**Kick-off: multi-position lower limb rehabilitation robot**

We are starting a gait trainer for rehabilitation hospitals: a tilting bed with two powered legs, a harness and a screen that shows the patient a walk. Patients after a stroke or spinal injury should start stepping while they still have to lie down, and go on with the same machine until they can be upright. Therapists see several patients a day, so it must be set to each without tools.

- **Patients:** 1.50 to 1.90 m tall, up to 100 kg, possibly unable to hold their trunk or legs.
- **Positions:** any angle from flat to upright, the full change within 90 s. Lying surface no higher than 800 mm when flat. Trunk raised separately by at least 30°.
- **Stepping:** hip, knee and ankle each guided. Hip from -15° to 90° at 100°/s, knee from 0° to 90° at 150°/s, ankle 10° down to 15° up.
- **Body support:** adjustable, and able to take at least half of the patient's weight.
- **Room:** 3.0 by 1.3 m of floor when flat, screen apart; ceiling 2.8 m. At most 450 kg with the screen, and movable on a level floor.
- **Supply:** 230 V, 1000 W for the robot.
- **Safety:** IEC 60601-1 and IEC 80601-2-78. Therapist and patient can each stop it. In a power cut the patient must come down and get free.

We expect to build 60 a year. This is a premium product: safe handling and a long life come before cost, but 60 a year won't carry expensive tooling.

We are a typical maker of medical equipment, with our own assembly hall, fitters and test bay. Regional suppliers cover castings, moulding, machining, printing, sheet metal, upholstery, tube work, forgings, electronics, extrusions, coating and woodwork.

The designer's answer:

**What the patient asks of the machine**

The heaviest moment for the tilt is leaving the flat position. I estimate 220 kg of moving machine and 100 kg of patient, with their common centre 1.1 m up the bed. The heaviest moment for a leg drive is a long leg held out level. Thigh and shank are each about 0.245 of body height, so both must adjust from about 368 to 466 mm.

A treadmill can't serve a patient who lies down, and driven footplates alone leave a weak knee unguided. So each leg is an exoskeleton with a drive at hip, knee and ankle, and the feet step in the air.

**Flat to upright on a short base**

A bed hinged at a fixed foot near the base's middle would put its centre about 1.07 m behind the middle when flat. The levelling feet stand only 875 mm out, so just the base's own weight, some 125 kg, would keep it from tipping, and about 40 kg on the head end would overcome that. A pivot at hip height on a column avoids that, but the hips stand near 1.2 m when upright, and the lying surface would stay about that high.

I let the foot slide instead. A carriage draws it back 539 mm while two 970 mm links raise the bed. Flat, the centre lies about 530 mm behind the middle, inside the feet, and the lying surface is 720 mm high.

**Screw, links and track**

At flat the foot moves 202 mm per radian of tilt. The pull is 320 × 9.81 × 1.1 / 0.202 = 17 kN, and about 18.3 kN with hips and backrest set fully toward the head. The two 800 N gas struts help from about 8° up, but near flat, where their squeezed gas pushes about 1.4 times as hard, they add 1.4 × 1.6 × 146/202 = 1.6 kN. I rate the drive at 22 kN, which leaves about 2.1 kN for friction, still to be measured. If the bed weighs 20 kg more, as the sum over the pieces suggests, that takes another 1.1 kN. Should the rest be too little, the motor needs a stronger gearbox.

A Tr30 × 6 screw then needs 22 kN × 13.5 mm × tan 9.9° = 52 N m, against the gearbox's 57 N m. Its 4° lead angle makes it self-locking. The thrust bearings sit at the motor's end, so the heavy load near flat pulls on the screw and can't buckle it.

Each link carries 22 / (2 × 0.974) = 11.3 kN in compression. A 30 × 20 mm stainless bar of that length buckles at π² × 193,000 × 20,000 / 970² = 40 kN.

The foot pivot lies 74 mm above the screw, so the carriage tries to pitch: 22 kN × 74 mm over trucks 140 mm apart gives 5.8 kN per truck, against 17.8 kN rated. The rails lie on pads milled after welding.

**Lift, body support and backrest**

A lift frame moves hips, legs and backrest 300 mm along the bed. It weighs about 225 kg with the patient, or 2.2 kN upright; its actuator gives 4 kN. The harness slide moves 150 mm on the same rails. Even with the whole patient hanging it needs (100 + 21) × 9.81 = 1.2 kN of its 1.5 kN. A load pin reads the weight relief.

The overhead frame is 35 × 5 mm stainless tube. With 1000 N on its cross bar, each side sees 500 N × 681 mm / 3050 mm³ = 112 MPa at its front bolt, below the steel's yield of about 205 MPa. On its tensile strength that is 515 / 112 = 4.6, against the factor of 4 in IEC 60601-1. A third actuator raises the backrest.

**A drive in every leg joint**

A linear actuator across the hip loses half its lever at the ends of a 120° range. With 80 mm of lever at the middle it would need 165 / 0.04 = 4.1 kN, at up to 168 mm/s. A frameless motor with a 120:1 strain wave reducer keeps its torque at every angle.

A 16 kg leg centred 0.46 m out, and 15.8 kg of machine at 0.6 m, ask (7.36 + 9.48) × 9.81 = 165 N m of the hip. The motor gives 2.4 × 120 = 288 N m before losses; I rate the hip at 185 N m, and its reducer averages 216. The knee needs an estimated 54 N m and has 62. The ankle shares the knee's drive. Spring-applied brakes hold 2 × 120 = 240 N m at the hip. The reducers' own bearings carry the limbs. Torque sensors stop a leg at a spasm, and a steel post in a blind groove ends each joint's range.

**Setting it to a patient without tools**

Thigh and shank telescope on two 16 mm rods and lock by an index plunger every 13 mm: 350 to 480 mm and 353 to 483 mm. A left-hand and a right-hand screw on one motor move each hip 75 mm sideways. Open cuffs, foot straps and vest close with quick-release buckles, and so do the two straps that hold trunk and pelvis.

The cuffs' shells end 110° round the thigh and 135° round the shank. At 125° and 150° they would clear each other by only 4 mm and 18 mm at the narrowest hip setting, which can shear a finger as the legs step. Now even the straps round their ends leave 27 mm and 29 mm, against the 25 mm of ISO 13854. The shells' hold on the legs is to be tested.

**Processes for sixty a year**

Base, bed and lift frame are laser-cut plate and sawn hollow section, welded and powder-coated; bearing and rail seats are machined afterwards. The legs' links, slide blocks, joint plates and footplates are milled or laser-cut 6061. The big covers are vacuum-formed ABS with draft and generous radii, because injection tools for parts this size won't pay back. Leg covers with bosses and cable ports are sintered in PA12, which needs no tool.

**Power, stops and cables**

The inlet feeds an isolating transformer, then 48 V for the servos and 24 V for the rest. Two looms run through an energy chain to the carriage and up the spine to a terminal box. A second chain serves the lift, and one bus cable runs down each leg.

Stop buttons on the spine, on the therapist's pendant and in both patient handles open a two-channel safety relay. A battery lowers the bed in a power cut. Without it, a knob lifts the motor's brake and a hand crank turns the screw, 90 turns for the full range.

**Building and servicing**

Chassis and electrics come first, then rails, carriage and screw, and then the base cover. The welded bed is pinned to the carriage and gets its links, side covers, lift and backrest. Legs are built from the hip outward, and the harness comes last. Cables go in before the covers that hide them. For service the base cover lifts up along the spine.

**Check against the brief**

- Flat to upright: met, 0 to 90° in about 71 s, with quarter speed below 10°.
- Lying surface: met, 720 mm, pillow apart. Backrest: missed, about 27° of the 30°, while a fabric cord ties it to the overhead frame; 35° with that cord off and the harness unclipped. In about the lowest 40 mm of the overhead frame's travel its cross bar is in the way, and a trunk raised by 30° would draw the shoulder straps from 0.68 to 0.80 m between bar and vest. So the straps unclip at their swivels, by buckles that stay shut under load. The controller then runs the empty frame to the top of its 150 mm first, 110 mm past that stretch, and stops if the load pin feels a strap still clipped. The cord runs from the frame's right-hand loop to the top of the backrest and is 0.22 m long, but 30° asks 0.26 m of it and 35° asks 0.33 m, so it must be left out before release.
- Joint ranges: met for each joint by itself, hip -20 to 100°, knee -5 to 100°, ankle -15 to 20°. The controller bars combinations that would bring a foot against base or bed.
- Joint speeds: rated 120°/s at the hip and 175°/s at the knee; to be tested under load.
- Patient size: met by the leg lengths. Upright with the lift at its top, the longest leg passes about 70 mm over the base with the foot level.
- Body support: met, up to the full 100 kg. Tool-free setting: met.
- Floor: met, 2.64 by 1.18 m with the pendant docked. Ceiling: met, 2.49 m at its worst, near 70° of tilt.
- Mass: estimated at 350 kg; a sum over the pieces comes nearer 400 kg. To be weighed.
- Moving: met, on four swivel castors of 200 kg each, once the levelling feet are raised.
- Supply: to be tested. Both power supplies together can deliver 950 W, which leaves little for their losses within 1000 W, so the controller holds them to 800 W together. With the supplies taken at 90% and the transformer at 95%, that draws 800 / (0.9 × 0.95) = 936 W and leaves 64 W for the battery's charger.
- Stops and lowering in a power cut: provided, to be tested. Both standards: missed while the bed can crush a hand against the base, and otherwise to be tested.
- Long life: not shown. Wear of the leg reducers, tilt nut and moving cables must be worked out for the hospitals' daily use.
- Screen: provided, on its own cart. Whether a patient lying flat sees it over the stepping legs is to be tried; if not, it must hang higher.
- Cost: not costed.

Two weak spots stay open. Going flat, the bed closes to 4 mm over the base cover, and to 2 mm under two screw heads, with no guard, so it moves only while the therapist holds an enabling switch and a key. A hand out of the therapist's sight can still be crushed, so before release a pressure-sensitive edge under the bed must stop the tilt, in a gap widened within the 80 mm that the lying surface has in hand. Still to be worked out are how far the pivots of foot, links and struts must rise, with the rollers and the landing leg, and how far the edge must give before the bed stands still. The leg brakes have no hand release; the buckles free the patient. Unless a trial shows that this works in every pose in which the legs can lock, the brakes must get one.

The model that follows has neither that edge nor the wider gap, and still has the cord between frame and backrest.

design.py (build123d, millimetres) builds the pieces and their assembly, and ends with product, the parts list, where each made piece names the folder of its shop programs. Its other words: bodies: what moves as one, the first standing still; joins: how the copies of a body hold; joints: a tree, each at 0 in the pose drawn; stops: copies that meet at the end of a range; loops: pins that close a linkage; couples: gears, screws, belts and cables; cables: drawn only; order: each copy with the way it comes from, and how far; show: about six seconds of the product at work; bends: pressed aside as the other moves; carries: the load of its use; yearly: how many are made in a year; spec: the ratings, loads, sizes and flows of such a product; drives: what moves each axis; tools: tool points with their payload. Part 1 of 6:

FILE: design.py
"""Multi-position lower limb rehabilitation robot: a tilting bed with two powered legs, a harness and a screen."""
import math
from collections import defaultdict, namedtuple
from contextlib import contextmanager
from functools import cache

from build123d import *


SIDES = (-1, 1)  # the patient's right and left
CLEAR = {3: 3.4, 4: 4.5, 5: 5.5, 6: 6.6, 8: 9, 10: 11, 12: 13}  # ISO 273 clearance holes
PITCH = {3: 0.5, 4: 0.7, 5: 0.8, 6: 1, 8: 1.25, 10: 1.5, 12: 1.75, 16: 2}
CORE = {3: 2.5, 4: 3.3, 5: 4.2, 6: 5, 8: 6.8, 10: 8.5, 16: 14}
PLAY, HINGE_GAP = 0.1, 3  # at the side of what turns on a shoulder screw; between two welded and coated frames, with a washer
BEARING_FIT, FLOAT = 0.01, 1  # journals are k5, pressed seats M7 and sliding seats H7; the room that a bearing has along its shaft
WASHER_T, ROD_WASHER_T, HINGE_WASHER_T, PIVOT_WASHER_T = 1.6, 2, 2, 3  # ISO 7093 and 7094 M6, ISO 7089 M8, M10 and M20, ISO 7093 M12
PIVOT_SHIM_T = 2  # DIN 988; it leaves the bushes' flanges alone to set the foot hub's end play
POST_WASHER_T, NUT_WASHER_T = 4, 6  # thick washers that bridge a spigot's hole
SUNK_D = {4: 9, 5: 11.2, 6: 13.5}  # countersinks for ISO 10642
KEYS = {8: (2, 10, 1.2, 1), 10: (3, 10, 1.8, 1.4), 16: (5, 25, 3, 2.3)}  # DIN 6885 by shaft: width, length, depth in the shaft and in the hub
Relief = namedtuple("Relief", "cord hole flats wall head head_t tail")
BUS_RELIEF, LEAD_RELIEF = Relief(8, 14, 12.6, 2.8, 17, 7.2, 10.8), Relief(3.8, 8, 7.3, 1.6, 11, 4.8, 7.2)  # strain relief bushes

# ---- Pose and ranges
TILT, TILT_RANGE = 72, (0, 90)  # from the horizontal
LIFT_RANGE, HARNESS_RANGE, BACKREST_RANGE, WIDTH_RANGE = (-190, 110), (-150, 0), (0, 35), (-38, 37)
HIP_RANGE, KNEE_RANGE, ANKLE_RANGE = (-20, 100), (-5, 100), (-15, 20)  # flexion and toes up count positive
THIGH, THIGH_RANGE, SHANK, SHANK_RANGE = 389, (350, 480), 353, (353, 483)
LEG_POSE = {-1: (-13, 14, 12), 1: (15, 15, 5)}  # hip, knee, ankle

# ---- Base: x forward, y to the left, z up
DECK_Z, DECK_T, DECK_LAP, FRONT_BEAM_X = 25, 5, 12, 780  # the deck laps under the tubes round it
DECK_TOP = DECK_Z + DECK_T
TUBE_W, TUBE_H, TUBE_WALL = 40, 60, 2  # chassis tubes
CHASSIS_TOP = DECK_TOP + TUBE_H
SIDE_RAIL_Y, INNER_RAIL_Y, CHASSIS_ENDS, BEAM_W = 370, 160, (-1000, 930), 80
CORNER_X, CORNER_T, FOOT_AT, CASTOR_AT, STANDOFF_AT, STANDOFF_H = 875, 12, (0, 430), (0, 290), (40, 370), 20
CASTOR_STEM = 12
COVER_RIM, COVER_TOP, PLATEAU_TOP, COVER_WALL = 28, 127, 141, 5
COVER_HALF = [(905, 170, 50), (1020, 260, 70), (1020, 492, 90), (760, 492, 300), (450, 415, 400), (-500, 415, 400), (-850, 492, 200), (-1020, 492, 70), (-1020, 250, 60), (-770, 200, 50)]
PLATEAU_X, PLATEAU_W = (-540, 770), 660
SLOT_X, SLOT_Y, SLOT_W = (-60, 700), 85, 52
SEAL_T, SEAL_LAP, STRIP_T, STRIP_W, STRIP_H, STRIP_SCREW_Y = 1.5, 13, 3, 140, 38, 45  # the strip between the slots, and the rubber that closes them
COVER_BAR, COVER_BAR_X, COVER_PAD_D = (40, 20, 3), (-295, 705), 25  # with the pads they carry whoever steps on the cover
COVER_PADS = [(x, s * y) for s in SIDES for x, y in (*((x, SIDE_RAIL_Y) for x in (-300, 0, 300, 600)), (-635, INNER_RAIL_Y), (FRONT_BEAM_X, INNER_RAIL_Y))]
ROLLER_X, ROLLER_D, ROLLER_SCREWS, PAD_L = -615, 50, 56, 80
INLET_AT, INLET_CUT, INLET_SCREWS, INLET_PLATE_T = (315, 62), (27.5, 47.5), 40, 3  # IEC C14 inlet with fuses and filter
SWITCH_Y, SWITCH_SIZE, SWITCH_SCREWS, SWITCH_FRONT, SWITCH_DEPTH = 418, 48, 36, 5, 39  # the main switch, a 48 x 48 cam switch
BAY_Y = 265  # the electrics stand between inner and side rails
Case = namedtuple("Case", "x y length width height")
CASES = {"Servo supply": Case(-480, BAY_Y, 225, 124, 41), "Actuator supply": Case(-170, BAY_Y, 215, 115, 30), "Isolating transformer": Case(110, BAY_Y, 150, 150, 72), "Back-up unit": Case(365, BAY_Y, 130, 130, 66),
         "Battery": Case(600, BAY_Y, 200, 130, 66), "Controller": Case(-480, -BAY_Y, 180, 120, 45), "Tilt drive": Case(40, -295, 150, 100, 35), "Safety relay": Case(235, -295, 115, 100, 45), "Brake resistor": Case(-480, 95, 165, 60, 30)}
CONTROL_X, CONTROL_BOARD, CONTROL_HOLES, CONTROL_STANDOFF = -180, (170, 110), (158, 98), 10
CONTROL_PLUGS = {"48 V": (68, -30), "power loom": (68, 30), "signal loom": (10, 43), "motors": (12, 27), "24 V": (-65, 30), "battery": (-28, 24), "controller": (-65, -30), "drive supply": (-35, -44), "tilt drive": (-8, -44), "safety relay": (22, -44)}
CHAIN_D, CHAIN_BORE, CHAIN_FLANGE, CHAIN_SCREWS, CHAIN_END_L, CHAIN_LUG = 30, 24, (56, 32, 4), 46, 20, (25, 5)  # round energy chains carry the cables that move; a lug's height to its hole, and its thickness
BASE_CHAIN, TOW_AT, TOW_T = (375, -320), (77, -212, 100), 6  # its fixed end on the deck, and its moving end on the carriage's tow arm
LOOM_D, LOOM_X, GUIDE, GUIDE_Z = 11, (50, 63), (40, 20, 2), (130, 155)  # a tube on the tow arm parts the slot's seal for the looms
GUIDE_LINER_T, GUIDE_LINER_PLAY = 1.5, 0.1  # a plastic liner keeps the looms off its edges

# ---- Tilt drive: a self-locking lead screw draws the bed's foot along the slots, and two links raise the bed
FOOT_Z, LINK_FOOT, LINK_L, LINK_W, LINK_T, LINK_EYE = 172, (-715, 75), 970, 30, 20, 22
STRUT_FOOT, LUG_Y, LUG_T = (-708, 137), 500, 20
SCREW_Z, SCREW_X, SCREW_D, SCREW_L, SCREW_LEAD, JOURNAL, COLLAR_D = 98, -130, 30, 800, 6, 20, 26  # Tr30 x 6
TAIL_D, TAIL_END, TAIL_HEX, CRANK_HOLE = 12, 885, 10, 22  # without power a hand crank turns the screw's tail, through the front of the cover
CRANK_AT, CRANK_L, CRANK_R, CRANK_CLIPS, CLIP_H = (150, 930), 440, 160, (110, 380), 16  # it hangs inside the left side panel
RELEASE_AT, RELEASE_FACE, RELEASE_PULL, RELEASE_TAIL, BOWDEN_D = (888, 115, 61), (70, 54), 12, 45, 5  # a pull knob beside the crank's hole lifts the tilt motor's brake, and locks by a twist
BRAKE_PIVOT, BRAKE_ARM, BRAKE_ANCHOR = (36, -185), 69, -140  # the brake's hand lever and the stop for its cable's sheath, on the motor
NUT_X, NUT_D, NUT_PCD, NUT_ANGLES, NUT_FLANGE_T, NUT_WALL_T = 10, 38, 50, (0, 30, 150, 180, 210, 330), 14, 20
BULKHEAD_T, MOTOR_X, PILOT_D, FLANGE_HOLES = 15, -284, 50, 49.5  # 60 mm servo flange, holes on a 70 circle
RIB_Y, RIB_T, RIB_H = 46, 6, (30, 88)  # they tie the thrust bearings' bulkhead to the motor's
COUPLING_D, COUPLING_L, COUPLING_HUB, COUPLING_SET, DRIVE_END, DRIVE_END_AT = 55, 78, 30, 10, 16, 60  # jaw coupling size 24
BLOCK_SIZE, BLOCK_L, BIG_BEARING = 66, 40, (20, 47, 14)
TRACK_Y, TRACK_X, TRACK_L, TRUCKS, CARRIAGE_T, EAR_T = 95, 270, 760, (-100, 40), 10, 15
RAIL_H, RAIL_PITCH, RAIL_SEAT, TRUCK_HOLES = 30, 60, 9, (40, 53)  # size 20 profile rail
RAIL_W, PAD_BAR, PAD_H = 20, (30, 5), 3  # each rail lies on a bar that is milled to a seat and a shoulder after welding
BUSH_D, BUSH_OD, BUSH_L, BUSH_FLANGE, HUB_PLAY = 20, 23, 16.5, 1.5, 0.5
SHOULDER_SCREWS = {"Small shoulder screw": (10, 12), "Hinge shoulder screw": (10, 16), "Large shoulder screw": (20, 20), "Link shoulder screw": (20, 25)}

# ---- Bed, from its foot pivot: x to the patient's front, z toward the head
LINK_PIN, STRUT_PIN = (123, 338), (8, 670)
PIN_COLLAR, PIN_JOURNAL, PIN_BOLT = (36, 5), 22.2, (12, 70)  # a link's head turns on a steel sleeve that is let into the side arm and bolted through it
HUB_D, HUB_L, SPINE_Y, SPINE_T, SPINE_REAR = 40, 2 * (SLOT_Y - EAR_T / 2 - BUSH_FLANGE - HUB_PLAY), 54, 8, -25
SKIN_START, SKIN_LEAN, SKIN_L, SKIN_DEPTH, SKIN_R, SKIN_T = (58, 42), 14, 800, 70, 22, 2
JUNCTION, JUNCTION_AT, JUNCTION_PLATE_T, JUNCTION_SCREWS = (100, 170, 40), (82, 570), 3, (80, 184)  # a terminal box on a plate across the spine, before the lift's actuator
STOP_BUTTON_AT, GLAND_AT, GLAND_Y = 400, 170, 20  # along the spine's skin
PENDANT_AT, PENDANT_SIZE, DOCK, CORD_AT = (330, 1335), (180, 70, 36), (130, 60, 1.5), (35, 700)  # the therapist's hand control clings to the left side cover; its cord leaves the spine's left flank
BEAM_X, BEAM_Z, BEAM_TOP = (25, 85), (740, 840), 872
END_Y, END_T, ARM_T, ARM_STEP = 488, 12, 20, 6
ARM_FLUTE, FLUTE_DEPTH = (106, 128, 440, 680, 9), 3  # in both faces of the bar
ARM_TAPS, ARM_TAP_DEPTH = [(143, z) for z in range(440, 641, 50)], 6  # M5, in the bar's inner face
ARM_SCREWS = [(x, z) for x in (48, 78) for z in range(535, 656, 30)] + [(x, 700) for x in (43, 63, 83)]
APRON_AT, APRON_RUNS, APRON_T = (25, 720), (68, (78, 3), 46, (-32, 3), 132), 1.5
TRUNK, TRUNK_WALL, TRUNK_Y, TRUNK_TOP = 50, 4, 110, 2020
TRUNK_FRONT = SPINE_REAR + TRUNK
LIFT_RAIL_Z, LIFT_RAIL_L, TIE_Z = 1450, 1130, 1945
SIDE_TUBE, SIDE_TUBE_X, SIDE_TUBE_TOP, PANEL_T = 40, 45, 1560, 1.5
PANEL_ARM, PANEL_ARM_L, PANEL_ARM_Z = 20, 440, (955, 1340)  # they stiffen the panel inside its cover
PANEL_Y = SIDE_RAIL_Y + SIDE_TUBE / 2 + PANEL_T
SIDE_COVER, SIDE_DEPTH, SHELL_WALL = [(29, 879, 20), (519, 879, 24), (519, 1429, 50), (29, 1429, 20)], 168, 2.5
RIM_GAP = 0.5  # a formed cover stands on its posts, not on its trimmed rim
BADGE_AT, BADGE_D, DISH_D, DISH_DEPTH = (294, 1131), 190, 250, 14
WING, WING_DEPTH = [(56, 1431, 14), (490, 1431, 14), (270, 1640, 420), (56, 1660, 16)], 48
SIDE_POSTS, WING_POSTS, POST_D = [(x, z) for x in (125, 470) for z in (925, 1370)], [(125, 1470), (125, 1610), (350, 1480)], 25
HEAD_W, HEAD_Z, HEAD_FRONT, HEAD_POSTS = 360, (1640, 2042), 124, [(-40, 1985), (40, 1985)]
SPINE_SHEET_SCREWS = [(s * y, z) for s in SIDES for y, z in ((SPINE_Y + 4, 120), (SPINE_Y + 4, 600), (TRUNK_Y, 900), (TRUNK_Y, 1330))]
HEAD_SHEET_SCREWS = [(s * TRUNK_Y, z) for s in SIDES for z in (1480, 1990)]
LEVER_PIVOT, LEVER_KNEE, LEVER_WHEEL, LEVER_SPRING, LEVER_FOLD = (-69, 1397), (-283, 1580), (-382, 1552), (0, 1980), 52
LEVER_T, SMALL_LUG_T, WHEEL_D, WHEEL_W = 12, 15, 56, 20
TRUNK_INSIDE = TRUNK_Y - TRUNK / 2
LEVER_Y = TRUNK_INSIDE - HINGE_GAP - LEVER_T
SPRING_Y = LEVER_Y - PLAY - 6
GasSpring = namedtuple("GasSpring", "rod tube body length stroke")
STRUT, LANDING_SPRING = GasSpring(14, 28, 521, 1038, 450), GasSpring(10, 22, 246, 490, 190)  # the struts keep about 9 or more of their stroke in hand all through the tilt

# ---- Lift, harness slide and backrest, in the bed's frame
PLATE_X, PLATE_T, PLATE_W = TRUNK_FRONT + PAD_H + RAIL_H, 8, 290
PLATE_FRONT = PLATE_X + PLATE_T
TAB_H, TAB_T, TAB_R, TAB_ROOT, CLEVIS_Y = 52, 5, 11, 60, 14  # a coated tab goes freely into an actuator's 6.2 clevis
ACTUATOR_X = PLATE_X - TAB_H
ACTUATOR_DEAD, LIFT_STROKE, HARNESS_STROKE, BACKREST_STROKE = 170, 300, 150, 180  # pin to pin is the stroke and the dead length
LOAD_PIN_HEAD, LOAD_PIN_FLAT, KEEPER_W, KEEPER_GAP = 14, 6.5, 24, 0.4  # a keeper on the flat of its head holds the load pin's measuring axis along the harness's pull
LIFT_PIN, HARNESS_PIN, BACKREST_PINS = 1090, 1305, (1242, 1650)
LIFT_FOOT_PIN = LIFT_PIN + LIFT_RANGE[0] - LIFT_STROKE - ACTUATOR_DEAD
HARNESS_TOP_PIN = HARNESS_PIN + 2 * HARNESS_STROKE + ACTUATOR_DEAD
LIFT_TRUCKS, HARNESS_TRUCKS, LIFT_PLATE_Z = (1145, 1285), (1610, 1730), (1070, 1317)
POST_TRUCK, CROSS_Z, POST_ARM = 1862, 1672, 20  # the posts' trucks and the harness slide's cross tube stand footward of what they carry, and stay within the head cover at the top of the lift
LIFT_CHAIN_X, LIFT_CHAIN_Z = 168, (795, 915)  # its ends stand on the left spine plate and behind the pelvis plate
POST_Z, POST_JOINT, REST_X, REST_BAR, REST_Z = 1942, 290, 445, 25, (1260, 1965)
BACK_HINGE, BACK_BAR, BACK_BAR_T, BACK_TOP, BACK_TIE = (485, 1175), 25, 12, 1900, 60
BACK_OUTLINE = [(-210, 1195, 40), (210, 1195, 40), (210, 1740, 300), (150, 1975, 60), (-150, 1975, 60), (-210, 1740, 300)]
BOARD_T, CUSHION_T, CUSHION_EDGE, CLOTH_T = 12, 38, 12, 1
BACK_REAR, BACK_BAR_Y = BACK_HINGE[0] - BACK_BAR / 2, TRUNK_Y - PLATE_T / 2 - HINGE_GAP - BACK_BAR_T
BACK_SCREWS = [(s * (BACK_BAR_Y + BACK_BAR_T / 2), z) for s in SIDES for z in (1260, 1560, 1860)]
HOOP_Z, HOOP_Y, HOOP_D, HOOP_WALL, HOOP_R, HOOP_START = 1752, 310, 35, 5, 90, -18
HOOP_RUNS, HOOP_TURNS = (370, 365, 160), (43, -21)  # between the corners
CLAMP_X, CLAMP_L, CLAMP_SIZE, CLAMP_BOLTS, CLAMP_SINK, CROSS_TUBE, CROSS_END_T = 8, 94, 60, (16, 78), 8, 40, 10
VEST_AT, VEST_SIZE, VEST_R, VEST_H, VEST_T, VEST_GAP = (570, 1245), (210, 320), 85, 225, 5, 70  # 914 round as drawn; its belts set it from 850 to 1100
PILLOW_Z, BELTS, CHEST_TAIL = 1500, (65, 170), 245
TRUNK_STRAP_Z, BODY_STRAP_R, BODY_STRAP_TAIL = VEST_AT[1] + sum(BELTS) / 2, 101, 220  # it holds the trunk to the backrest, between the vest's belts
PELVIC_AT, PELVIC_SLANT, PELVIC_REACH, STRAP_SLOT = (452, 1150), 10, 351, (7, 52)  # the pelvic strap holds the hips on the robot's axes, and takes the hip drives' reaction back to the lift frame
LEG_STRAP_L, LEG_STRAP_LAP, LEG_BUCKLE_AT = 190, 30, 70
WEB_W, WEB_T, LOOP_LEAN, LOOP_TAIL, BUCKLE_T, BUCKLE_L = 45, 2, 12, 25, 6, 120

# ---- Pelvis and legs
HIP = (634, 1000)
PELVIS_X, PELVIS_W, PELVIS_H, WIDTH_RAIL_Z, WIDTH_RAIL_L = 327, 660, 204, 70, 640
CARRIER_X, CARRIER_STOCK = PELVIS_X + PLATE_T + PAD_H + RAIL_H, 10  # the carrier plate is faced down from its stock after welding
LEAD_X, LEAD_D, LEAD_PITCH, LEAD_Y, LEAD_NUT_HOLES = 400, 12, 3, (47, 280), 28
OUTPUT_Y = 200  # the reducers' output faces, from the middle
SEAT, SEAT_SCREWS = [(-130, -68, 30), (130, -68, 30), (130, 125, 30), (-130, 125, 30)], [(s * 85, z) for s in SIDES for z in (-40, 55)]  # a pad under the pelvis, level with the backrest
Brake = namedtuple("Brake", "d length pcd screw bore flange disc hub hub_l")
Drive = namedtuple("Drive", "size flange flange_t pcd screw body depth out_z out_d out_pcd out_n out_screw shaft bore in_d in_pcd in_screw motor stack gap rotor grip pilot plate driver_y bearing brake")
LARGE = Drive(32, 147, 11, 132, 5, 115, 32.5, 25, 97, 72, 12, 5, 44, 36, 54, 45, 4, 100, 15, 75, 62, 25, 52, 10, 123, (12, 24, 6), Brake(76, 27, 66, 4, 10, 5, 5.5, 18, 14))  # strain wave unit 32, frameless motor 100 x 15, brake 2 N m
SMALL = Drive(20, 95, 8, 84, 3, 74, 25.5, 19, 62, 46, 8, 4, 26, 21, 34, 27.5, 3, 70, 10, 51, 40, 21, 32, 8, 106, (10, 19, 5), Brake(56, 32, 48, 3, 8, 3, 5, 14, 10))  # strain wave unit 20, frameless motor 70 x 10, brake 1 N m
RATIO, FLANGE_SCREWS, INPUT_OUT, END_WINDING, CUP_FLOOR = 120, 12, 6, 5, 8
CUP_WALL, CUP_FLANGE_T, CUP_EAR_W = 4, 10, 124  # the hip's motor housing keeps only an ear of its flange, toward the arm's root, where the cover has room
HIP_BORE = LARGE.body + PLAY  # milled in the hip arm; the motor's housing is piloted on the reducer itself
PILOT_DEPTH, PILOT_PLAY = 3, 0.02  # rotor shafts and links are centred on the reducer's input and output
RING_BORE, RING_OUT, RING_H, RING_SEAT = 2, 14, 5, 1  # the scale ring: its diameters over the reducer's body; it lies in a groove of the link
ENCODER_T = 6
STOP_D, STOP_SPIGOT, STOP_GROOVE, STOP_PLAY, HUB_RIM = 16, 12, 8, 0.5, 7  # the stop stands in a reamed hole and runs in a blind groove under the hub, too narrow for a finger
READER_TURN, READER_GAP = -19, 0.6
DRIVER_BOARD, DRIVER_HOLES, SPACER_H, PAD_T, PCB_T = (92, 60), (84, 52), 3, 3.5, 1.6  # the board squeezes its pad by a seventh
LINK_HUB_T, LINK_BLOCK_T, LINK_BLOCK_Y, LINK_BLOCK_W, LINK_NECK = 12, 26, (-110, -70), 114, 84
ROD_X, ROD_D, ROD_PLAY, ROD_SEAT, SLIDE_L = 45, 16, 0.06, 32, 50
SLIDE_LINER = (18, 20)  # PTFE-lined bush 16 x 18 x 20
INDEX_STEP, INDEX_Y, INDEX_BAR, INDEX_SCREWS, INDEX_ENDS, MAGNET_Y = 13, -16, (20, 8), (-84, -102), (-274, -76), -268  # a plunger in the joint's plate sets the length on a bar of the link
Plunger = namedtuple("Plunger", "d pitch pin travel thread af hexagon knob knob_h")
PLUNGER, INDEX_GAP = Plunger(16, 1.5, 8, 8, 26, 19, 8, 31, 29), 0.5
LENGTH_SENSOR, SENSOR_Y = (12, 136, 3.5), -25  # it reads the magnet at the bar's end
NECK_W = {"Knee": 110, "Ankle": 76}
SLIDE_TOP = {"Knee": THIGH_RANGE[0] + LINK_BLOCK_Y[0], "Ankle": SHANK_RANGE[0] + LINK_BLOCK_Y[0]}
ROD_L = THIGH_RANGE[1] - THIGH_RANGE[0] + SLIDE_L + ROD_SEAT
SLIDE_T = SMALL.out_z + LINK_HUB_T
ROD_Z = SLIDE_T - LINK_BLOCK_T / 2
BAR_Z = SLIDE_T - LINK_BLOCK_T
SLIDE_SCREWS, TONGUE_W, TONGUE_T, TONGUE_END, TUNNEL_H = [(x, y) for x in (-28, 28) for y in (-8, -36)], 54, 14, -134, 2.5  # the cuff lies on the slide's tongue, and its strap passes between them
COVERS = {"Hip": [(-65, -67, 62), (66, -67, 62), (78, 205, 16), (-72, 205, 16)],
          "Knee": [(-76, -72, 72), (84, -72, 76), (92, 186, 22), (-68, 192, 26)],
          "Ankle": [(-48, -68, 58), (44, -68, 58), (88, -8, 40), (84, 146, 24), (-44, 146, 10), (-60, 176, 8), (-112, 168, 16), (-108, 36, 30)]}
COVER_SCREWS = {"Hip": [(-57, 74), (61, 74), (-60, 190), (66, 190)], "Knee": [(-65, 30), (-58, 170)], "Ankle": [(-97, 50), (76, 10), (-100, 155)]}
COVER_LUGS, COVER_LUG, LUG_SCREW_Z, LUG_PAD = {"Hip": [], "Knee": [(75, 55), (76, 96)], "Ankle": [(72, 100)]}, (16, 12, 26), 20, 6  # screws through the front walls go into lugs on the plates
COVER_WELLS, WELL_D, WELL_FLOOR = {"Hip": [], "Knee": [], "Ankle": [(-95, 128)]}, 9, 4  # a screw at the bottom of a well in the cover's face
LEG_WALL, BEVEL = 3, 22
GRIP_AT, GRIP_SIZE, GRIP_SCREWS, GRIP_PAD, HANDLE = (122, 95), (80, 156, 96), [(96, 32), (148, 32), (122, 158)], (62, 38), (28, 80)
HANDLE_Z, HANDLE_POST = 58, (25, 20, 72)  # the handle is screwed to a steel post inside the housing
BUTTON_D, BUTTON_PITCH, BUTTON_THREAD, BUTTON_ROOM, STUD_BORE, GRIP_PORT_Z = 16, 1, 14, 36, 5, 40  # the patient's stop sits in each handle's tip; its lead passes the hollow stud
Cuff = namedtuple("Cuff", "r wall wrap tail")
CUFFS = {"Thigh": Cuff(85, 6, 110, 190), "Shank": Cuff(70, 4, 135, 140)}  # their ends, with the straps round them, stay 25 apart at the narrowest hip setting; open to the front and the inside: with its tail let out, the strap closes round thighs of 420 to 600 and calves of 300 to 460
CUFF_H, CUFF_Y, CUFF_FLAT, CUFF_END, LINER_T, CUFF_STRAP_W = 110, -92, 40, 6, 5, 50
CUFF_SCREWS = [(x, CUFF_Y + s * 34) for x in (6, 21) for s in SIDES]
LEG_Z = SLIDE_T + CUFFS["Shank"].wall + CUFFS["Shank"].r
Buckle = namedtuple("Buckle", "web length window")
WIDE_BUCKLE, NARROW_BUCKLE, BUCKLE_H, STRAP_ROUND, STRAP_TAIL = Buckle(50, 40, 24), Buckle(40, 26, 14), 5, 10, 30
SOLE_Y, SOLE_T, SOLE_X, SOLE_W = -105, 6, (-75, 195), 124
FOOT_RAIL, FOOT_RAIL_H, SOLE_SCREWS, SOLE_SCREW_Z = (-64, 130), 20, (-50, -8, 34, 76, 118), 23  # the footplate is screwed under a rail of the foot link
FOOT_STRAPS, FOOT_STRAP_R, FOOT_STRAP_BEND, HEEL_SCREWS = {"Instep": (70, 52), "Toe": (150, 30)}, 48, 30, 30  # where along the sole, and how high before the arch

# ---- Screen stand
STAND_AT, STAND_TURN, COLUMN, COLUMN_Z = (1995, -65), -70, (125, 85), (165, 2260)
VESA = (400, 200)
STAND_LEGS, SCREEN, SCREEN_Z, SCREEN_LEAN, SHELF_Z = ((28, 610), (104, 480)), (1090, 640, 40), 1650, -6, 850
SCREEN_OUT, SHELF_T, SHELF_PADS, KEYBOARD, KEY_PITCH = 125, 8, [(s * 150, -200) for s in SIDES], (440, 135, 12), 19


# ================================================================ geometry
def sin(a):
    return math.sin(math.radians(a))


def cos(a):
    return math.cos(math.radians(a))


def polar(r, a):
    return (r * cos(a), r * sin(a))


def grid(w, h, x=0, y=0):
    return [(x + i * w / 2, y + j * h / 2) for i in SIDES for j in SIDES]


def ring_of(pcd, count, start=0):
    return [polar(pcd / 2, start + 360 * k / count) for k in range(count)]


def rail_holes(length):
    count = int((length - 14) // RAIL_PITCH) + 1
    return [(k - (count - 1) / 2) * RAIL_PITCH for k in range(count)]


def foot_x(tilt):
    """Where the links put the bed's foot."""
    x, z = LINK_PIN
    rise = FOOT_Z + x * cos(tilt) + z * sin(tilt) - LINK_FOOT[1]
    return LINK_FOOT[0] + math.sqrt(LINK_L ** 2 - rise ** 2) - x * sin(tilt) + z * cos(tilt)


def counter_clockwise(corners):
    corners = [(*c, 0)[:3] for c in corners]
    return corners if sum(a[0] * b[1] - a[1] * b[0] for a, b in zip(corners, corners[1:] + corners[:1])) > 0 else corners[::-1]


def outline(corners, z=0):
    """A sketch through corners (x, y), or (x, y, radius)."""
    corners = counter_clockwise(corners)
    with BuildSketch(Plane.XY.offset(z)) as sketch:
        Polygon(*[c[:2] for c in corners], align=None)
        for x, y, r in corners:
            if r:
                fillet(sketch.vertices().sort_by_distance((x, y, 0))[0], r)
    return sketch.sketch


def inset(corners, by, least=2):
    corners, out = counter_clockwise(corners), []
    for before, here, after in zip(corners[-1:] + corners, corners, corners[1:] + corners[:1]):
        a, b = (Vector(*here[:2]) - Vector(*before[:2])).normalized(), (Vector(*after[:2]) - Vector(*here[:2])).normalized()
        move = Vector(-a.Y - b.Y, a.X + b.X) * (by / (1 + a.dot(b)))
        out.append((here[0] + move.X, here[1] + move.Y, max(here[2] - math.copysign(1, a.cross(b).Z) * by, least)))
    return out


def rectangle(x0, x1, y0, y1, r=0):
    return [(x0, y0, r), (x1, y0, r), (x1, y1, r), (x0, y1, r)]


def both_sides(half):
    """An outline that is symmetric about x = 0, from its half at +x."""
    return [*half, *((-c[0], *c[1:]) for c in half[::-1])]


def handed(corners, side):
    return [(side * c[0], *c[1:]) for c in corners]


def tub(corners, z0, z1, draft, edge, wall=0, below=0):
    """The body of a formed cover; with wall, the room in it, carried on below its rim."""
    with BuildPart() as body:
        extrude(outline(inset(corners, wall / cos(draft) - below * sin(draft) / cos(draft)), z0 - below), z1 - wall - z0 + below, taper=draft)
        fillet(body.edges().group_by(Axis.Z)[-1], edge - wall)
    return body.part


def bevelled(corners, depth, wall=0):
    """The body of a leg cover, from its rim on z = 0 down to its bevelled face; with wall, the room in it."""
    rows = [(bool(wall), wall), (wall * 0.4 - depth + 1.3 * BEVEL, 3 + wall), (wall - depth, BEVEL + wall * 0.5)]
    with BuildPart() as body:
        loft([outline(inset(corners, by, 10 - wall), z) for z, by in rows], ruled=True)
        fillet([e for e in body.edges() if e.bounding_box().size.Z < 0.01 and e.center().Z < -1], 8 - wall)
    return body.part


def band(runs, t):
    """The edge of a strip t thick that starts at the origin along +x: lengths, and (angle, inside radius) turning left."""
    at, heading, faces = Vector(), 0, []
    for run in runs:
        left = Vector(*polar(1, heading + 90))
        if isinstance(run, tuple):
            angle, r = run
            centre = at + left * (r + t if angle > 0 else -r)
            faces.append(Face.revolve(Edge.make_line(at, at + left * t), abs(angle), Axis(centre, (0, 0, angle))))
            at, heading = centre + (at - centre).rotate(Axis.Z, angle), heading + angle
        else:
            end = at + Vector(*polar(run, heading))
            faces.append(Face(Wire.make_polygon([at, end, end + left * t, at + left * t])))
            at = end
    return faces


def bent_strip(runs, t, width):
    with BuildPart() as strip:
        for face in band(runs, t):
            extrude(face, width, dir=(0, 0, 1))
    return strip.part


def holes(points, d, z=0, depth=None, up=False):
    """Holes from the face on z downward, or upward; without a depth they go through."""
    length = depth or 3000
    with BuildPart() as bars:
        with Locations(*[(x, y, z + (length / 2 if up else -length / 2) * bool(depth)) for x, y in points]):
            Cylinder(d / 2, length)
    return bars.part


def tapped(place, d, depth):
    """A blind thread that goes down from place, with its core hole three pitches deeper."""
    with BuildPart() as bar:
        Cylinder(d / 2, depth, align=DOWN)
        Cylinder(CORE[d] / 2, depth + math.ceil(3 * PITCH[d]), align=DOWN)
    return place * bar.part


def flat(corners, t, *patterns):
    """A plate on z = 0; each pattern is (diameter, points)."""
    with BuildPart() as plate:
        extrude(outline(corners), t)
        for d, points in patterns:
            add(holes(points, d), mode=Mode.SUBTRACT)
    return plate.part


def turned(*profile):
    """A round piece about z from its half section, as (diameter, z)."""
    with BuildPart() as piece:
        with BuildSketch(Plane.XZ):
            Polygon(*[c[:2] for c in counter_clockwise([(d / 2, z) for d, z in profile])], align=None)
        revolve(axis=Axis.Z)
    return piece.part


def sleeve(bore, d, z0, z1):
    return turned((bore, z0), (d, z0), (d, z1), (bore, z1))


def box_tube(w, h, wall, length):
    with BuildPart() as tube:
        with BuildSketch():
            RectangleRounded(w, h, 1.5 * wall)
            RectangleRounded(w - 2 * wall, h - 2 * wall, 0.5 * wall, mode=Mode.SUBTRACT)
        extrude(amount=length)
    return tube.part


def relief_hole(relief):
    """Down from z = 0, with its flats toward y."""
    with BuildPart() as bar:
        Cylinder(relief.hole / 2, relief.tail, align=DOWN)
        Box(relief.hole, relief.flats, relief.tail, align=DOWN, mode=Mode.INTERSECT)
    return bar.part


def aim(at, z, x=None):
    """A place at a point, with its z along a direction."""
    return Location(Plane(origin=at, z_dir=z, x_dir=x or ((0, 1, 0) if abs(Vector(z).normalized().X) > 0.9 else (1, 0, 0))))


def key_seat(shaft, z):
    """The floor of a keyway in a shaft about z, on its side toward +y."""
    return aim((0, shaft / 2 - KEYS[shaft][2], z), (0, 1, 0), (0, 0, 1))


def make_key(shaft):
    width, length, _, _ = KEYS[shaft]
    with BuildPart() as key:
        with BuildSketch():
            SlotOverall(length, width)
        extrude(amount=width)
    return key.part


def upright(y, t=0):
    """For a plate that is drawn in side view: its middle lies at y."""
    return Pos(0, y + t / 2, 0) * Rot(90, 0, 0)


def facing(x):
    """For a plate that is drawn from the front, and begins at x."""
    return aim((x, 0, 0), (1, 0, 0), (0, 1, 0))


def across(xz, y, way):
    """On the axis along y through xz, with z pointing to that way."""
    return aim((xz[0], y, xz[1]), (0, way, 0))


def point(frame, *xyz):
    return (frame * Pos(*xyz)).position


def heading(frame, *xyz):
    return point(frame, *xyz) - frame.position


UP, DOWN, FLIP = (Align.CENTER, Align.CENTER, Align.MIN), (Align.CENTER, Align.CENTER, Align.MAX), Rot(180, 0, 0)
FOOT_X = foot_x(TILT)
BED = Location((FOOT_X, 0, FOOT_Z), (0, TILT - 90, 0))
FRONT, HEADWARD, LEFT, ABOVE, AHEAD = heading(BED, 1, 0, 0), heading(BED, 0, 0, 1), Vector(0, 1, 0), Vector(0, 0, 1), Vector(1, 0, 0)


# ================================================================ base
RAIL_START = LINK_FOOT[0] + BEAM_W / 2
BAY_W = 2 * INNER_RAIL_Y - TUBE_W
SEAL_Z, WINDOW_Y = PLATEAU_TOP - COVER_WALL - SEAL_T, SLOT_Y + SLOT_W / 2
BULKHEAD_TOP, COVER_BAR_Y, COVER_BAR_Z = SEAL_Z - STRIP_T, WINDOW_Y + COVER_BAR[0] / 2, SEAL_Z - COVER_BAR[1]
BULKHEAD_X = (SCREW_X, SCREW_X + SCREW_L - BULKHEAD_T, MOTOR_X)  # thrust bearings, end bearing, motor


def case_holes(case):
    """The supplies have threads in their bases; the other units have feet."""
    return grid(150, 50) if case.length > 210 else [(s * (case.length / 2 + 8), 0) for s in SIDES]


def make_deck():
    with BuildPart() as deck:
        edge = SIDE_RAIL_Y - TUBE_W / 2 + DECK_LAP
        extrude(outline(rectangle(RAIL_START - DECK_LAP, FRONT_BEAM_X - TUBE_W / 2 + DECK_LAP, -edge, edge, 10)), DECK_T)
        under_units = [(c.x - half, c.x + half, c.y, 68 if abs(c.y) == BAY_Y else c.width / 2 - 8) for c in CASES.values() for half in [55 if c.length > 210 else c.length / 2 - 20]]
        bays = [(-60, 330, -215, 21), (-365, -285, -BAY_Y, 68), (CONTROL_X - 60, CONTROL_X + 60, -BAY_Y, 68), (-90, 630, 0, 70), (-655, MOTOR_X - 25, -35, 90), (695, 740, 0, 125), *under_units]
        for x0, x1, y, half in bays:
            extrude(outline(rectangle(x0, x1, y - half, y + half, 20)), DECK_T, mode=Mode.SUBTRACT)  # air for the electrics
        add(holes([(TRACK_X + x, s * TRACK_Y) for s in SIDES for x in rail_holes(TRACK_L)], 5), mode=Mode.SUBTRACT)
        for case in CASES.values():
            add(holes([(case.x + x, case.y + y) for x, y in case_holes(case)], CLEAR[4] if case.length > 210 else 5), mode=Mode.SUBTRACT)
        add(holes(grid(*CONTROL_HOLES, CONTROL_X, -BAY_Y), 3), mode=Mode.SUBTRACT)
        add(holes([EARTH_AT], 5), mode=Mode.SUBTRACT)
    return deck.part


def rail_pad(length):
    """The rail is pushed against the shoulder at +y."""
    w, t = PAD_BAR
    with BuildPart() as pad:
        Box(length, w, t, align=UP)
        extrude(outline(rectangle(-length / 2, length / 2, -w / 2, RAIL_W / 2), PAD_H), t, mode=Mode.SUBTRACT)
        add(holes([(x, 0) for x in rail_holes(length)], 5), mode=Mode.SUBTRACT)
    return pad.part


def make_track_pad():
    return rail_pad(TRACK_L)


def make_lift_pad():
    return rail_pad(LIFT_RAIL_L)


def make_width_pad():
    return rail_pad(WIDTH_RAIL_L)


CHAIN_HOLES = [(s * CHAIN_SCREWS / 2, 0) for s in SIDES]


def make_chain_lug():
    """The chain's axis is the origin; the root lies toward -y."""
    (w, h, _), (root, t) = CHAIN_FLANGE, CHAIN_LUG
    return flat([(-w / 2, -root), (w / 2, -root), (w / 2, h / 2 + 2, 6), (-w / 2, h / 2 + 2, 6)], t, (CHAIN_BORE + 2, [(0, 0)]), (4, CHAIN_HOLES))


EARTH_AT, LOCK_WASHER_T, EARTH_LUG_T = (-645, BAY_Y + 55), 0.6, 0.8


def make_pivot_beam():
    return box_tube(BEAM_W, TUBE_H, 4, 2 * LUG_Y)


def make_side_rail():
    return box_tube(TUBE_W, TUBE_H, TUBE_WALL, CHASSIS_ENDS[1] - RAIL_START)


def make_rear_stub():
    return box_tube(TUBE_W, TUBE_H, TUBE_WALL, RAIL_START - BEAM_W - CHASSIS_ENDS[0])


def make_inner_rail():
    return box_tube(TUBE_W, TUBE_H, TUBE_WALL, FRONT_BEAM_X - TUBE_W / 2 - RAIL_START)


def make_front_beam():
    half = SIDE_RAIL_Y - TUBE_W / 2
    with BuildPart() as beam:
        add(box_tube(TUBE_W, TUBE_H, TUBE_WALL, 2 * half))
        with Locations(aim((0, DECK_TOP + TUBE_H / 2 - RELEASE_AT[2], half + RELEASE_AT[1]), AHEAD)):
            Hole(CLEAR[8] / 2)  # the brake release's cable
    return beam.part


def make_corner_plate():
    edge = TUBE_W / 2
    return flat([(-30, 268, 12), (30, 268, 12), (52, SIDE_RAIL_Y - edge, 12), (52, SIDE_RAIL_Y + edge, 12), (30, 452, 12), (-30, 452, 12)], CORNER_T, (16, [FOOT_AT]), (CASTOR_STEM, [CASTOR_AT]), (6, [STANDOFF_AT]))


def make_link_lug():
    (x, _), (strut_x, strut_z) = LINK_FOOT, STRUT_FOOT
    corners = [(x - 48, DECK_Z, 8), (x + 48, DECK_Z, 8), (x + 48, CHASSIS_TOP + 6, 12), (strut_x + 19, strut_z - 20, 12), (strut_x + 19, strut_z + 18, 18), (strut_x - 10, strut_z + 18, 18), (x - 48, CHASSIS_TOP + 13, 20)]
    return flat(corners, LUG_T, (16, [LINK_FOOT]), (8, [STRUT_FOOT]))


def make_roller_pad():
    high = COVER_TOP - COVER_WALL - CHASSIS_TOP
    with BuildPart() as pad:
        Box(30, high, PAD_L)
        for s in SIDES:
            add(tapped(aim((0, high / 2, s * ROLLER_SCREWS / 2), (0, 1, 0)), 6, 14), mode=Mode.SUBTRACT)
    return pad.part


def make_inlet_plate():
    (y, z), t = INLET_AT, INLET_PLATE_T
    with BuildPart() as plate:
        add(flat(rectangle(y - 28, SWITCH_Y + SWITCH_SIZE / 2 + 2, 26, 98, 4), t, (3, [(y + s * INLET_SCREWS / 2, z) for s in SIDES]), (10.5, [(SWITCH_Y, z)]), (CLEAR[4], grid(SWITCH_SCREWS, SWITCH_SCREWS, SWITCH_Y, z))))
        extrude(outline(rectangle(y - INLET_CUT[0] / 2, y + INLET_CUT[0] / 2, z - INLET_CUT[1] / 2, z + INLET_CUT[1] / 2, 1.5)), t, mode=Mode.SUBTRACT)
    return plate.part


RELEASE_RUNS = (RELEASE_AT[0] - FRONT_BEAM_X - TUBE_W / 2 - 2 * INLET_PLATE_T, (90, INLET_PLATE_T), RELEASE_FACE[0] - 2 * INLET_PLATE_T)


def make_release_bracket():
    """Its root lies at the origin, and its face closes the notch in the cover."""
    w, h = RELEASE_FACE
    with BuildPart() as bracket:
        add(bent_strip(RELEASE_RUNS, INLET_PLATE_T, h))
        with Locations(aim((RELEASE_RUNS[0] + 2 * INLET_PLATE_T, w / 2, h / 2), AHEAD)):
            Hole(CLEAR[12] / 2, INLET_PLATE_T)
    return bracket.part


def make_bulkhead():
    """Bridges the rails, so that the trucks can be run on; the screw drops into its slot."""
    slot = SCREW_D / 2 + 2
    half = [(slot, BULKHEAD_TOP, 2), (STRIP_SCREW_Y + 14, BULKHEAD_TOP, 8), (80, COVER_BAR_Z, 8), (BAY_W / 2, COVER_BAR_Z), (BAY_W / 2, DECK_TOP + 36), (58, DECK_TOP + 36, 5), (58, DECK_TOP)]
    with BuildPart() as wall:
        add(flat(both_sides([(slot, SCREW_Z), *half]), BULKHEAD_T, (PILOT_D, [(0, SCREW_Z)]), (CLEAR[6], grid(FLANGE_HOLES, FLANGE_HOLES, 0, SCREW_Z))))
        for y, z, d, depth in ((STRIP_SCREW_Y, BULKHEAD_TOP, 4, 10), (COVER_BAR_Y, COVER_BAR_Z, 5, 12)):
            for s in SIDES:
                add(tapped(aim((s * y, z, BULKHEAD_T / 2), (0, 1, 0)), d, depth), mode=Mode.SUBTRACT)
    return wall.part


def make_bulkhead_rib():
    """Low at the motor's end, so that a key can swing on the motor's screws."""
    rear, (low, high) = MOTOR_X + BULKHEAD_T, RIB_H
    return flat([(rear, DECK_TOP), (SCREW_X, DECK_TOP), (SCREW_X, DECK_TOP + high), (rear, DECK_TOP + low)], RIB_T)


def make_cover_pad():
    return sleeve(COVER_PAD_D - 4, COVER_PAD_D, CHASSIS_TOP, COVER_TOP - COVER_WALL)


def make_cover_bar():
    """Its screws bear on its lower wall."""
    with BuildPart() as bar:
        add(box_tube(*COVER_BAR, COVER_BAR_X[1] - COVER_BAR_X[0]))
        for way, d in ((-1, CLEAR[5]), (1, CLEAR[10])):
            with Locations(*[aim((0, 0, x + BULKHEAD_T / 2 - COVER_BAR_X[0]), (0, way, 0)) for x in BULKHEAD_X]):
                Cylinder(d / 2, COVER_BAR[1], align=UP, mode=Mode.SUBTRACT)
    return bar.part


STRIP_RUNS, STRIP_L = (STRIP_H - 2 * STRIP_T, (90, STRIP_T), STRIP_W - 4 * STRIP_T, (90, STRIP_T), STRIP_H - 2 * STRIP_T), COVER_BAR_X[1] - SCREW_X
STRIP_ENDS = [(0, BULKHEAD_T + 3), (SCREW_L - BULKHEAD_T - 3, STRIP_L)]  # without flanges, where it lies on the bulkheads
STRIP_SCREWS = [(s * STRIP_SCREW_Y, x + BULKHEAD_T / 2 - SCREW_X) for s in SIDES for x in BULKHEAD_X[:2]]


def make_slot_strip():
    """A channel over the tilt screw, with its back toward +x."""
    with BuildPart() as strip:
        add(bent_strip(STRIP_RUNS, STRIP_T, STRIP_L))
        for start, end in STRIP_ENDS:
            for y in (-2 * STRIP_T, STRIP_W - 2 * STRIP_T):
                extrude(outline(rectangle(-1, STRIP_H + 1, y, y + 4 * STRIP_T), start), end - start, mode=Mode.SUBTRACT)
        with Locations(*[aim((STRIP_H, STRIP_W / 2 + y, z), (1, 0, 0)) for y, z in STRIP_SCREWS]):
            CounterSinkHole(CLEAR[4] / 2, SUNK_D[4] / 2, 2 * STRIP_T, 90)
    return strip.part


def base_cover_body(wall=0, below=0):
    plan = [*COVER_HALF, *((x, -y, r) for x, y, r in COVER_HALF[::-1])]
    with BuildPart() as body:
        add(tub(plan, COVER_RIM, COVER_TOP, SKIRT_DRAFT, 18, wall, below))
        add(tub(rectangle(*PLATEAU_X, -PLATEAU_W / 2, PLATEAU_W / 2, 90), COVER_TOP - 8, PLATEAU_TOP, 55, 30, wall))
    return body.part


WINDOW = rectangle(*SLOT_X, -WINDOW_Y, WINDOW_Y, 8)  # over both slots and the strip; it lets the cover be lifted up the spine to reach the electrics
SKIRT_NOTCHES = [*(rectangle(LINK_FOOT[0] - 45, LINK_FOOT[0] + 45, s * 460 - 50, s * 460 + 50, 10) for s in SIDES), rectangle(-1050, -990, INLET_AT[0] - 35, SWITCH_Y + SWITCH_SIZE / 2 + 6, 10),
                 rectangle(RELEASE_AT[0], RELEASE_AT[0] + 40, RELEASE_AT[1] - RELEASE_FACE[0] / 2, RELEASE_AT[1] + RELEASE_FACE[0] / 2, 5)]
NOTCH_TOP, PLUG_D = CHASSIS_TOP + 4, 36
SKIRT_DRAFT = 4
CRANK_PORT = aim((COVER_HALF[0][0] - (SCREW_Z - COVER_RIM) * sin(SKIRT_DRAFT) / cos(SKIRT_DRAFT), 0, SCREW_Z), (cos(SKIRT_DRAFT), 0, sin(SKIRT_DRAFT)))
CORNERS = [Pos(i * CORNER_X, 0, CHASSIS_TOP + (CORNER_T if j < 0 else 0)) * Rot(180 if j < 0 else 0, 0, 0) for i in SIDES for j in SIDES]


def at_corners(spot):
    return [tuple(point(corner, *spot, 0))[:2] for corner in CORNERS]


ROLLER_HOLES = grid(ROLLER_SCREWS, 2 * SIDE_RAIL_Y, ROLLER_X)


def make_base_cover():
    with BuildPart() as cover:
        add(base_cover_body())
        add(base_cover_body(COVER_WALL, 10), mode=Mode.SUBTRACT)
        extrude(outline(WINDOW, COVER_TOP), 30, mode=Mode.SUBTRACT)
        for notch in SKIRT_NOTCHES:
            extrude(outline(notch), NOTCH_TOP, mode=Mode.SUBTRACT)
        add(holes(at_corners(FOOT_AT), PLUG_D), mode=Mode.SUBTRACT)  # key and socket reach the levelling feet and their nuts
        add(holes(at_corners(STANDOFF_AT) + ROLLER_HOLES, 8), mode=Mode.SUBTRACT)
        with Locations(CRANK_PORT):
            Cylinder(CRANK_HOLE / 2, 4 * COVER_WALL, mode=Mode.SUBTRACT)
    return cover.part


# ================================================================ tilt drive
CARRIAGE_Z = DECK_TOP + PAD_H + RAIL_H
NUT_HOLES = [polar(NUT_PCD / 2, a) for a in NUT_ANGLES]
CARRIAGE_HOLES = [p for x in TRUCKS for s in SIDES for p in grid(*TRUCK_HOLES, x, s * TRACK_Y)]


def make_carriage_plate():
    """Its horns meet the bulkheads just past the ends of the tilt."""
    rear, front, wide = math.ceil(SCREW_X + BULKHEAD_T - foot_x(TILT_RANGE[1])), math.floor(SCREW_X + SCREW_L - BULKHEAD_T - foot_x(TILT_RANGE[0])), TRACK_Y + 38
    half = [(rear + 8, 50, 4), (rear, 58, 4), (rear, wide, 8), (front, wide, 8), (front, 70, 4), (TRUCKS[1] + 34, 50, 8)]
    return flat([*half, *((x, -y, r) for x, y, r in half[::-1])], CARRIAGE_T, (CLEAR[6], CARRIAGE_HOLES))


def make_carriage_ear():
    low = CARRIAGE_Z + CARRIAGE_T
    with BuildPart() as ear:
        with BuildSketch():
            with Locations((0, FOOT_Z)):
                Circle(26)
            with Locations((-15, low)):
                Rectangle(110, 10, align=(Align.CENTER, Align.MIN))
            make_hull()
        extrude(amount=EAR_T)
        add(holes([(0, FOOT_Z)], BUSH_OD), mode=Mode.SUBTRACT)
    return ear.part

def make_nut_wall():
    """It reaches from ear to ear, under the flanges of the slot strip."""
    low, ear = CARRIAGE_Z + CARRIAGE_T - SCREW_Z, SLOT_Y - EAR_T / 2
    return flat(both_sides([(ear, low), (ear, -6), (50, -6, 10), (30, 28, 10)]), NUT_WALL_T, (NUT_D, [(0, 0)]), (6, NUT_HOLES))


def make_tow_arm():
    """Drawn from the front. It passes between the inner rail and the cover bar."""
    (_, y, z), (w, h, _), low = TOW_AT, CHAIN_FLANGE, CARRIAGE_Z + CARRIAGE_T
    inner, outer, edge, under_side, top = -SLOT_Y + GUIDE[1] / 2, -SLOT_Y - GUIDE[1] / 2, -TRACK_Y - 36, CHASSIS_TOP + 4, COVER_BAR_Z - 3.5
    corners = [(inner, low), (inner, GUIDE_Z[1]), (outer, GUIDE_Z[1]), (outer, top, 6), (y + w / 2 + 12, top), (y + w / 2 - 4, z + h / 2 + 1), (y - w / 2, z + h / 2 + 1, 6), (y - w / 2, z - h / 2 - 1, 6),
               (y + w / 2, z - h / 2 - 1, 4), (y + w / 2, under_side, 2), (edge, under_side, 3), (edge, low)]
    return flat(corners, TOW_T, (CHAIN_BORE + 2, [(y, z)]), (4, [(y + across_y, z) for across_y, _ in CHAIN_HOLES]))


def make_loom_guide():
    return box_tube(*GUIDE, GUIDE_Z[1] - GUIDE_Z[0])


def make_guide_liner():
    w, h, wall = GUIDE
    length, bore = GUIDE_Z[1] - GUIDE_Z[0], wall + GUIDE_LINER_T
    with BuildPart() as liner:
        for by, z, high in ((wall + GUIDE_LINER_PLAY, 0, length), (0, length, wall)):
            extrude(outline(rectangle(by - w / 2, w / 2 - by, by - h / 2, h / 2 - by, 1.5 * wall - by), z), high)
        extrude(outline(rectangle(bore - w / 2, w / 2 - bore, bore - h / 2, h / 2 - bore, wall)), length + wall, mode=Mode.SUBTRACT)
        fillet(liner.faces().sort_by(Axis.Z)[-1].inner_wires()[0].edges(), GUIDE_LINER_T)
    return liner.part


def make_bearing_block():
    _, outer, width = BIG_BEARING
    with BuildPart() as block:
        add(flat(rectangle(-BLOCK_SIZE / 2, BLOCK_SIZE / 2, -BLOCK_SIZE / 2, BLOCK_SIZE / 2, 6), BLOCK_L, (outer - 7, [(0, 0)])))
        add(holes([(0, 0)], outer + BEARING_FIT, BLOCK_L, width + FLOAT), mode=Mode.SUBTRACT)
        add(holes([(0, 0)], outer + BEARING_FIT, 0, width + FLOAT, up=True), mode=Mode.SUBTRACT)
        for x, y in grid(FLANGE_HOLES, FLANGE_HOLES):
            add(tapped(Pos(x, y, 0) * FLIP, 6, 14), mode=Mode.SUBTRACT)
    return block.part


def make_link():
    with BuildPart() as link:
        with BuildSketch() as sketch:
            Rectangle(LINK_L, LINK_W, align=(Align.MIN, Align.CENTER))
            with Locations((0, 0), (LINK_L, 0)):
                Circle(LINK_EYE)
            fillet([v for v in sketch.vertices() if abs(abs(v.Y) - LINK_W / 2) < 0.01], 30)
        extrude(amount=LINK_T)
        add(holes([(0, 0), (LINK_L, 0)], BUSH_OD), mode=Mode.SUBTRACT)
    return link.part


# ================================================================ bed frame and covers
SKIN_W = 2 * (SPINE_Y + SPINE_T + SKIN_T)
SKIN_RUNS = (SKIN_DEPTH - SKIN_R - SKIN_T, (90, SKIN_R), SKIN_W - 2 * (SKIN_R + SKIN_T), (90, SKIN_R), SKIN_DEPTH - SKIN_R - SKIN_T)
SKIN = Location((SKIN_START[0], 0, SKIN_START[1]), (0, SKIN_LEAN, 0)) * Pos(-SKIN_DEPTH, -SKIN_W / 2, 0)
SKIN_HOLES = [(22.5, 0, STOP_BUTTON_AT), *((20.5, s * GLAND_Y, GLAND_AT) for s in SIDES)]  # 22 mm stop button, two M20 glands
SKIN_LAP, SKIN_SCREWS = 22, (60, 360, 640)
STOP_NOTCH, SHEET_T = 13, 2  # the key way of IEC 60947-5-1
CORD_PORT = aim((CORD_AT[0], SKIN_W, CORD_AT[1]), LEFT, ABOVE)


def make_foot_hub():
    half = HUB_L / 2
    with BuildPart() as hub:
        add(turned((0, -half), (HUB_D - 2, -half), (HUB_D, 1 - half), (HUB_D, half - 1), (HUB_D - 2, half), (0, half)))
        for end in (Pos(0, 0, half), FLIP * Pos(0, 0, half)):
            add(tapped(end, 16, 26), mode=Mode.SUBTRACT)
    return hub.part


def make_spine_plate():
    lap = [tuple(point(SKIN, SKIN_LAP, 0, z))[::2] for z in (10, SKIN_L)]
    screws = [tuple(point(SKIN, SKIN_LAP / 2, 0, z))[::2] for z in SKIN_SCREWS]
    with BuildPart() as plate:
        add(flat([(SPINE_REAR, -26, 24), (27, -26, 24), (27, 20), lap[0], lap[1], (lap[1][0], BEAM_TOP), (SPINE_REAR, BEAM_TOP)], SPINE_T, (HUB_D + 0.4, [(0, 0)]), (24, [(ACTUATOR_X, LIFT_FOOT_PIN)]), (4, screws)))
        extrude(outline(rectangle(BEAM_X[0], BEAM_X[1] + 0.4, BEAM_Z[0], BEAM_Z[1] + 0.4, 5)), SPINE_T, mode=Mode.SUBTRACT)
        for z in {z for y, z in SPINE_SHEET_SCREWS if abs(y) < TRUNK_Y}:
            add(tapped(aim((SPINE_REAR, z, SPINE_T / 2), (-1, 0, 0)), 4, 9), mode=Mode.SUBTRACT)
    return plate.part


def make_spine_skin():
    with BuildPart() as skin:
        add(bent_strip(SKIN_RUNS, SKIN_T, SKIN_L))
        for d, y, z in SKIN_HOLES:
            with Locations(aim((SKIN_DEPTH, SKIN_W / 2 + y, z), (1, 0, 0))):
                Cylinder(d / 2, 10, mode=Mode.SUBTRACT)
                if not y:
                    Box(3.2, STOP_NOTCH, 10, align=(Align.CENTER, Align.MIN, Align.CENTER), mode=Mode.SUBTRACT)
        with Locations(*[aim((SKIN_LAP / 2, 0, z), (0, 1, 0)) for z in SKIN_SCREWS]):
            Hole(CLEAR[4] / 2)
        add(CORD_PORT * relief_hole(BUS_RELIEF), mode=Mode.SUBTRACT)
    return skin.part


def make_spine_rib():
    return flat(rectangle(-SPINE_Y, SPINE_Y, -TAB_ROOT, TAB_R + 4), PLATE_T)


def make_junction_plate():
    w, h = (size / 2 for size in JUNCTION_SCREWS)
    with BuildPart() as plate:
        add(flat(rectangle(-SPINE_Y, SPINE_Y, -h - 8, h + 8), JUNCTION_PLATE_T, (4, grid(*JUNCTION_SCREWS))))
        extrude(outline(rectangle(-w, w, 18 - h, h - 18, 12)), JUNCTION_PLATE_T, mode=Mode.SUBTRACT)
    return plate.part


def make_actuator_tab():
    """The pin is the origin; the root lies at x = TAB_H and spreads to +y."""
    with BuildPart() as tab:
        with BuildSketch():
            Circle(TAB_R)
            with Locations((TAB_H, -TAB_R)):
                Rectangle(4, TAB_ROOT, align=(Align.MAX, Align.MIN))
            make_hull()
        extrude(amount=TAB_T)
        add(holes([(0, 0)], 10.2), mode=Mode.SUBTRACT)
    return tab.part


def make_pin_keeper():
    """The load pin is the origin; the root lies at x = TAB_H."""
    return flat(rectangle(LOAD_PIN_FLAT + KEEPER_GAP, TAB_H, -KEEPER_W / 2, KEEPER_W / 2), TAB_T)


def make_cross_beam():
    return box_tube(BEAM_X[1] - BEAM_X[0], BEAM_Z[1] - BEAM_Z[0], 4, 2 * END_Y)


def make_end_plate():
    return flat([(30, 480, 6), (96, 480, 6), (98, 716), (110, 768, 20), (214, BEAM_TOP, 4), (21, BEAM_TOP, 4), (21, 716), (30, 714)], END_T, (8, ARM_SCREWS))


def make_apron():
    return bent_strip(APRON_RUNS, APRON_T, END_Y - SPINE_Y - SPINE_T)


ARM_PLATE_FRONT = 100


def side_arm(side):
    """Drawn from outside; the plate lies a step below the bar."""
    x, z = STRUT_PIN
    corners = [(28, 471, 6), (ARM_PLATE_FRONT, 471, 8), (ARM_PLATE_FRONT, 314, 20), (155, 314, 24), (155, 698, 4), (ARM_PLATE_FRONT, 698), (ARM_PLATE_FRONT, 713, 4), (28, 713, 4), (28, z + 20), (x - 14, z + 14, 12), (x - 14, z - 14, 12), (28, z - 26)]
    with BuildPart() as arm:
        add(flat(handed(corners, -side), ARM_T, (CLEAR[8], handed(ARM_SCREWS, -side)), (BUSH_D, handed([LINK_PIN], -side)), (8, handed([STRUT_PIN], -side))))
        add(holes(handed([LINK_PIN], -side), PIN_COLLAR[0] + 2 * PLAY, ARM_T, PIN_COLLAR[1]), mode=Mode.SUBTRACT)
        extrude(outline(handed(rectangle(-30, ARM_PLATE_FRONT, 460, 730), -side), ARM_T - ARM_STEP), ARM_STEP, mode=Mode.SUBTRACT)
        for z in (0, ARM_T - FLUTE_DEPTH):
            extrude(outline(handed(rectangle(*ARM_FLUTE), -side), z), FLUTE_DEPTH, mode=Mode.SUBTRACT)
        add([tapped(aim((*spot, 0), (0, 0, -1)), 5, ARM_TAP_DEPTH) for spot in handed(ARM_TAPS, -side)], mode=Mode.SUBTRACT)
    return arm.part


def make_right_side_arm():
    return side_arm(-1)


def make_left_side_arm():
    return side_arm(1)


def make_link_pin():
    """Its spigot takes the link's force and its collar the moment; the collar's face lies on z = 0, flush with the arm."""
    (collar, t), bore, spigot, journal, end = PIN_COLLAR, CLEAR[PIN_BOLT[0]], BUSH_D - PILOT_PLAY, BUSH_D - 0.04, 0.5 - ARM_T
    return turned((bore, end), (spigot - 1, end), (spigot, end + 0.5), (spigot, -t), (collar, -t), (collar, 0), (journal, 0), (journal, PIN_JOURNAL - 0.4), (journal - 0.8, PIN_JOURNAL), (bore, PIN_JOURNAL))


def make_trunk_tube():
    with BuildPart() as tube:
        add(box_tube(TRUNK, TRUNK, TRUNK_WALL, TRUNK_TOP - BEAM_Z[0]))
        with Locations(*[aim((0, 0, LIFT_RAIL_Z + z - BEAM_Z[0]), (1, 0, 0)) for z in rail_holes(LIFT_RAIL_L)]):
            Cylinder(2.5, TRUNK, align=UP, mode=Mode.SUBTRACT)
        with Locations(*[aim((0, 0, z - BEAM_Z[0]), (-1, 0, 0)) for y, z in SPINE_SHEET_SCREWS + HEAD_SHEET_SCREWS if y == TRUNK_Y]):
            Cylinder(2, TRUNK, align=UP, mode=Mode.SUBTRACT)
    return tube.part


def make_trunk_tie():
    return flat(rectangle(TRUNK / 2 - TRUNK_Y, TRUNK_Y - TRUNK / 2, TIE_Z, TRUNK_TOP - 5), PLATE_T, (CLEAR[5], HEAD_POSTS))
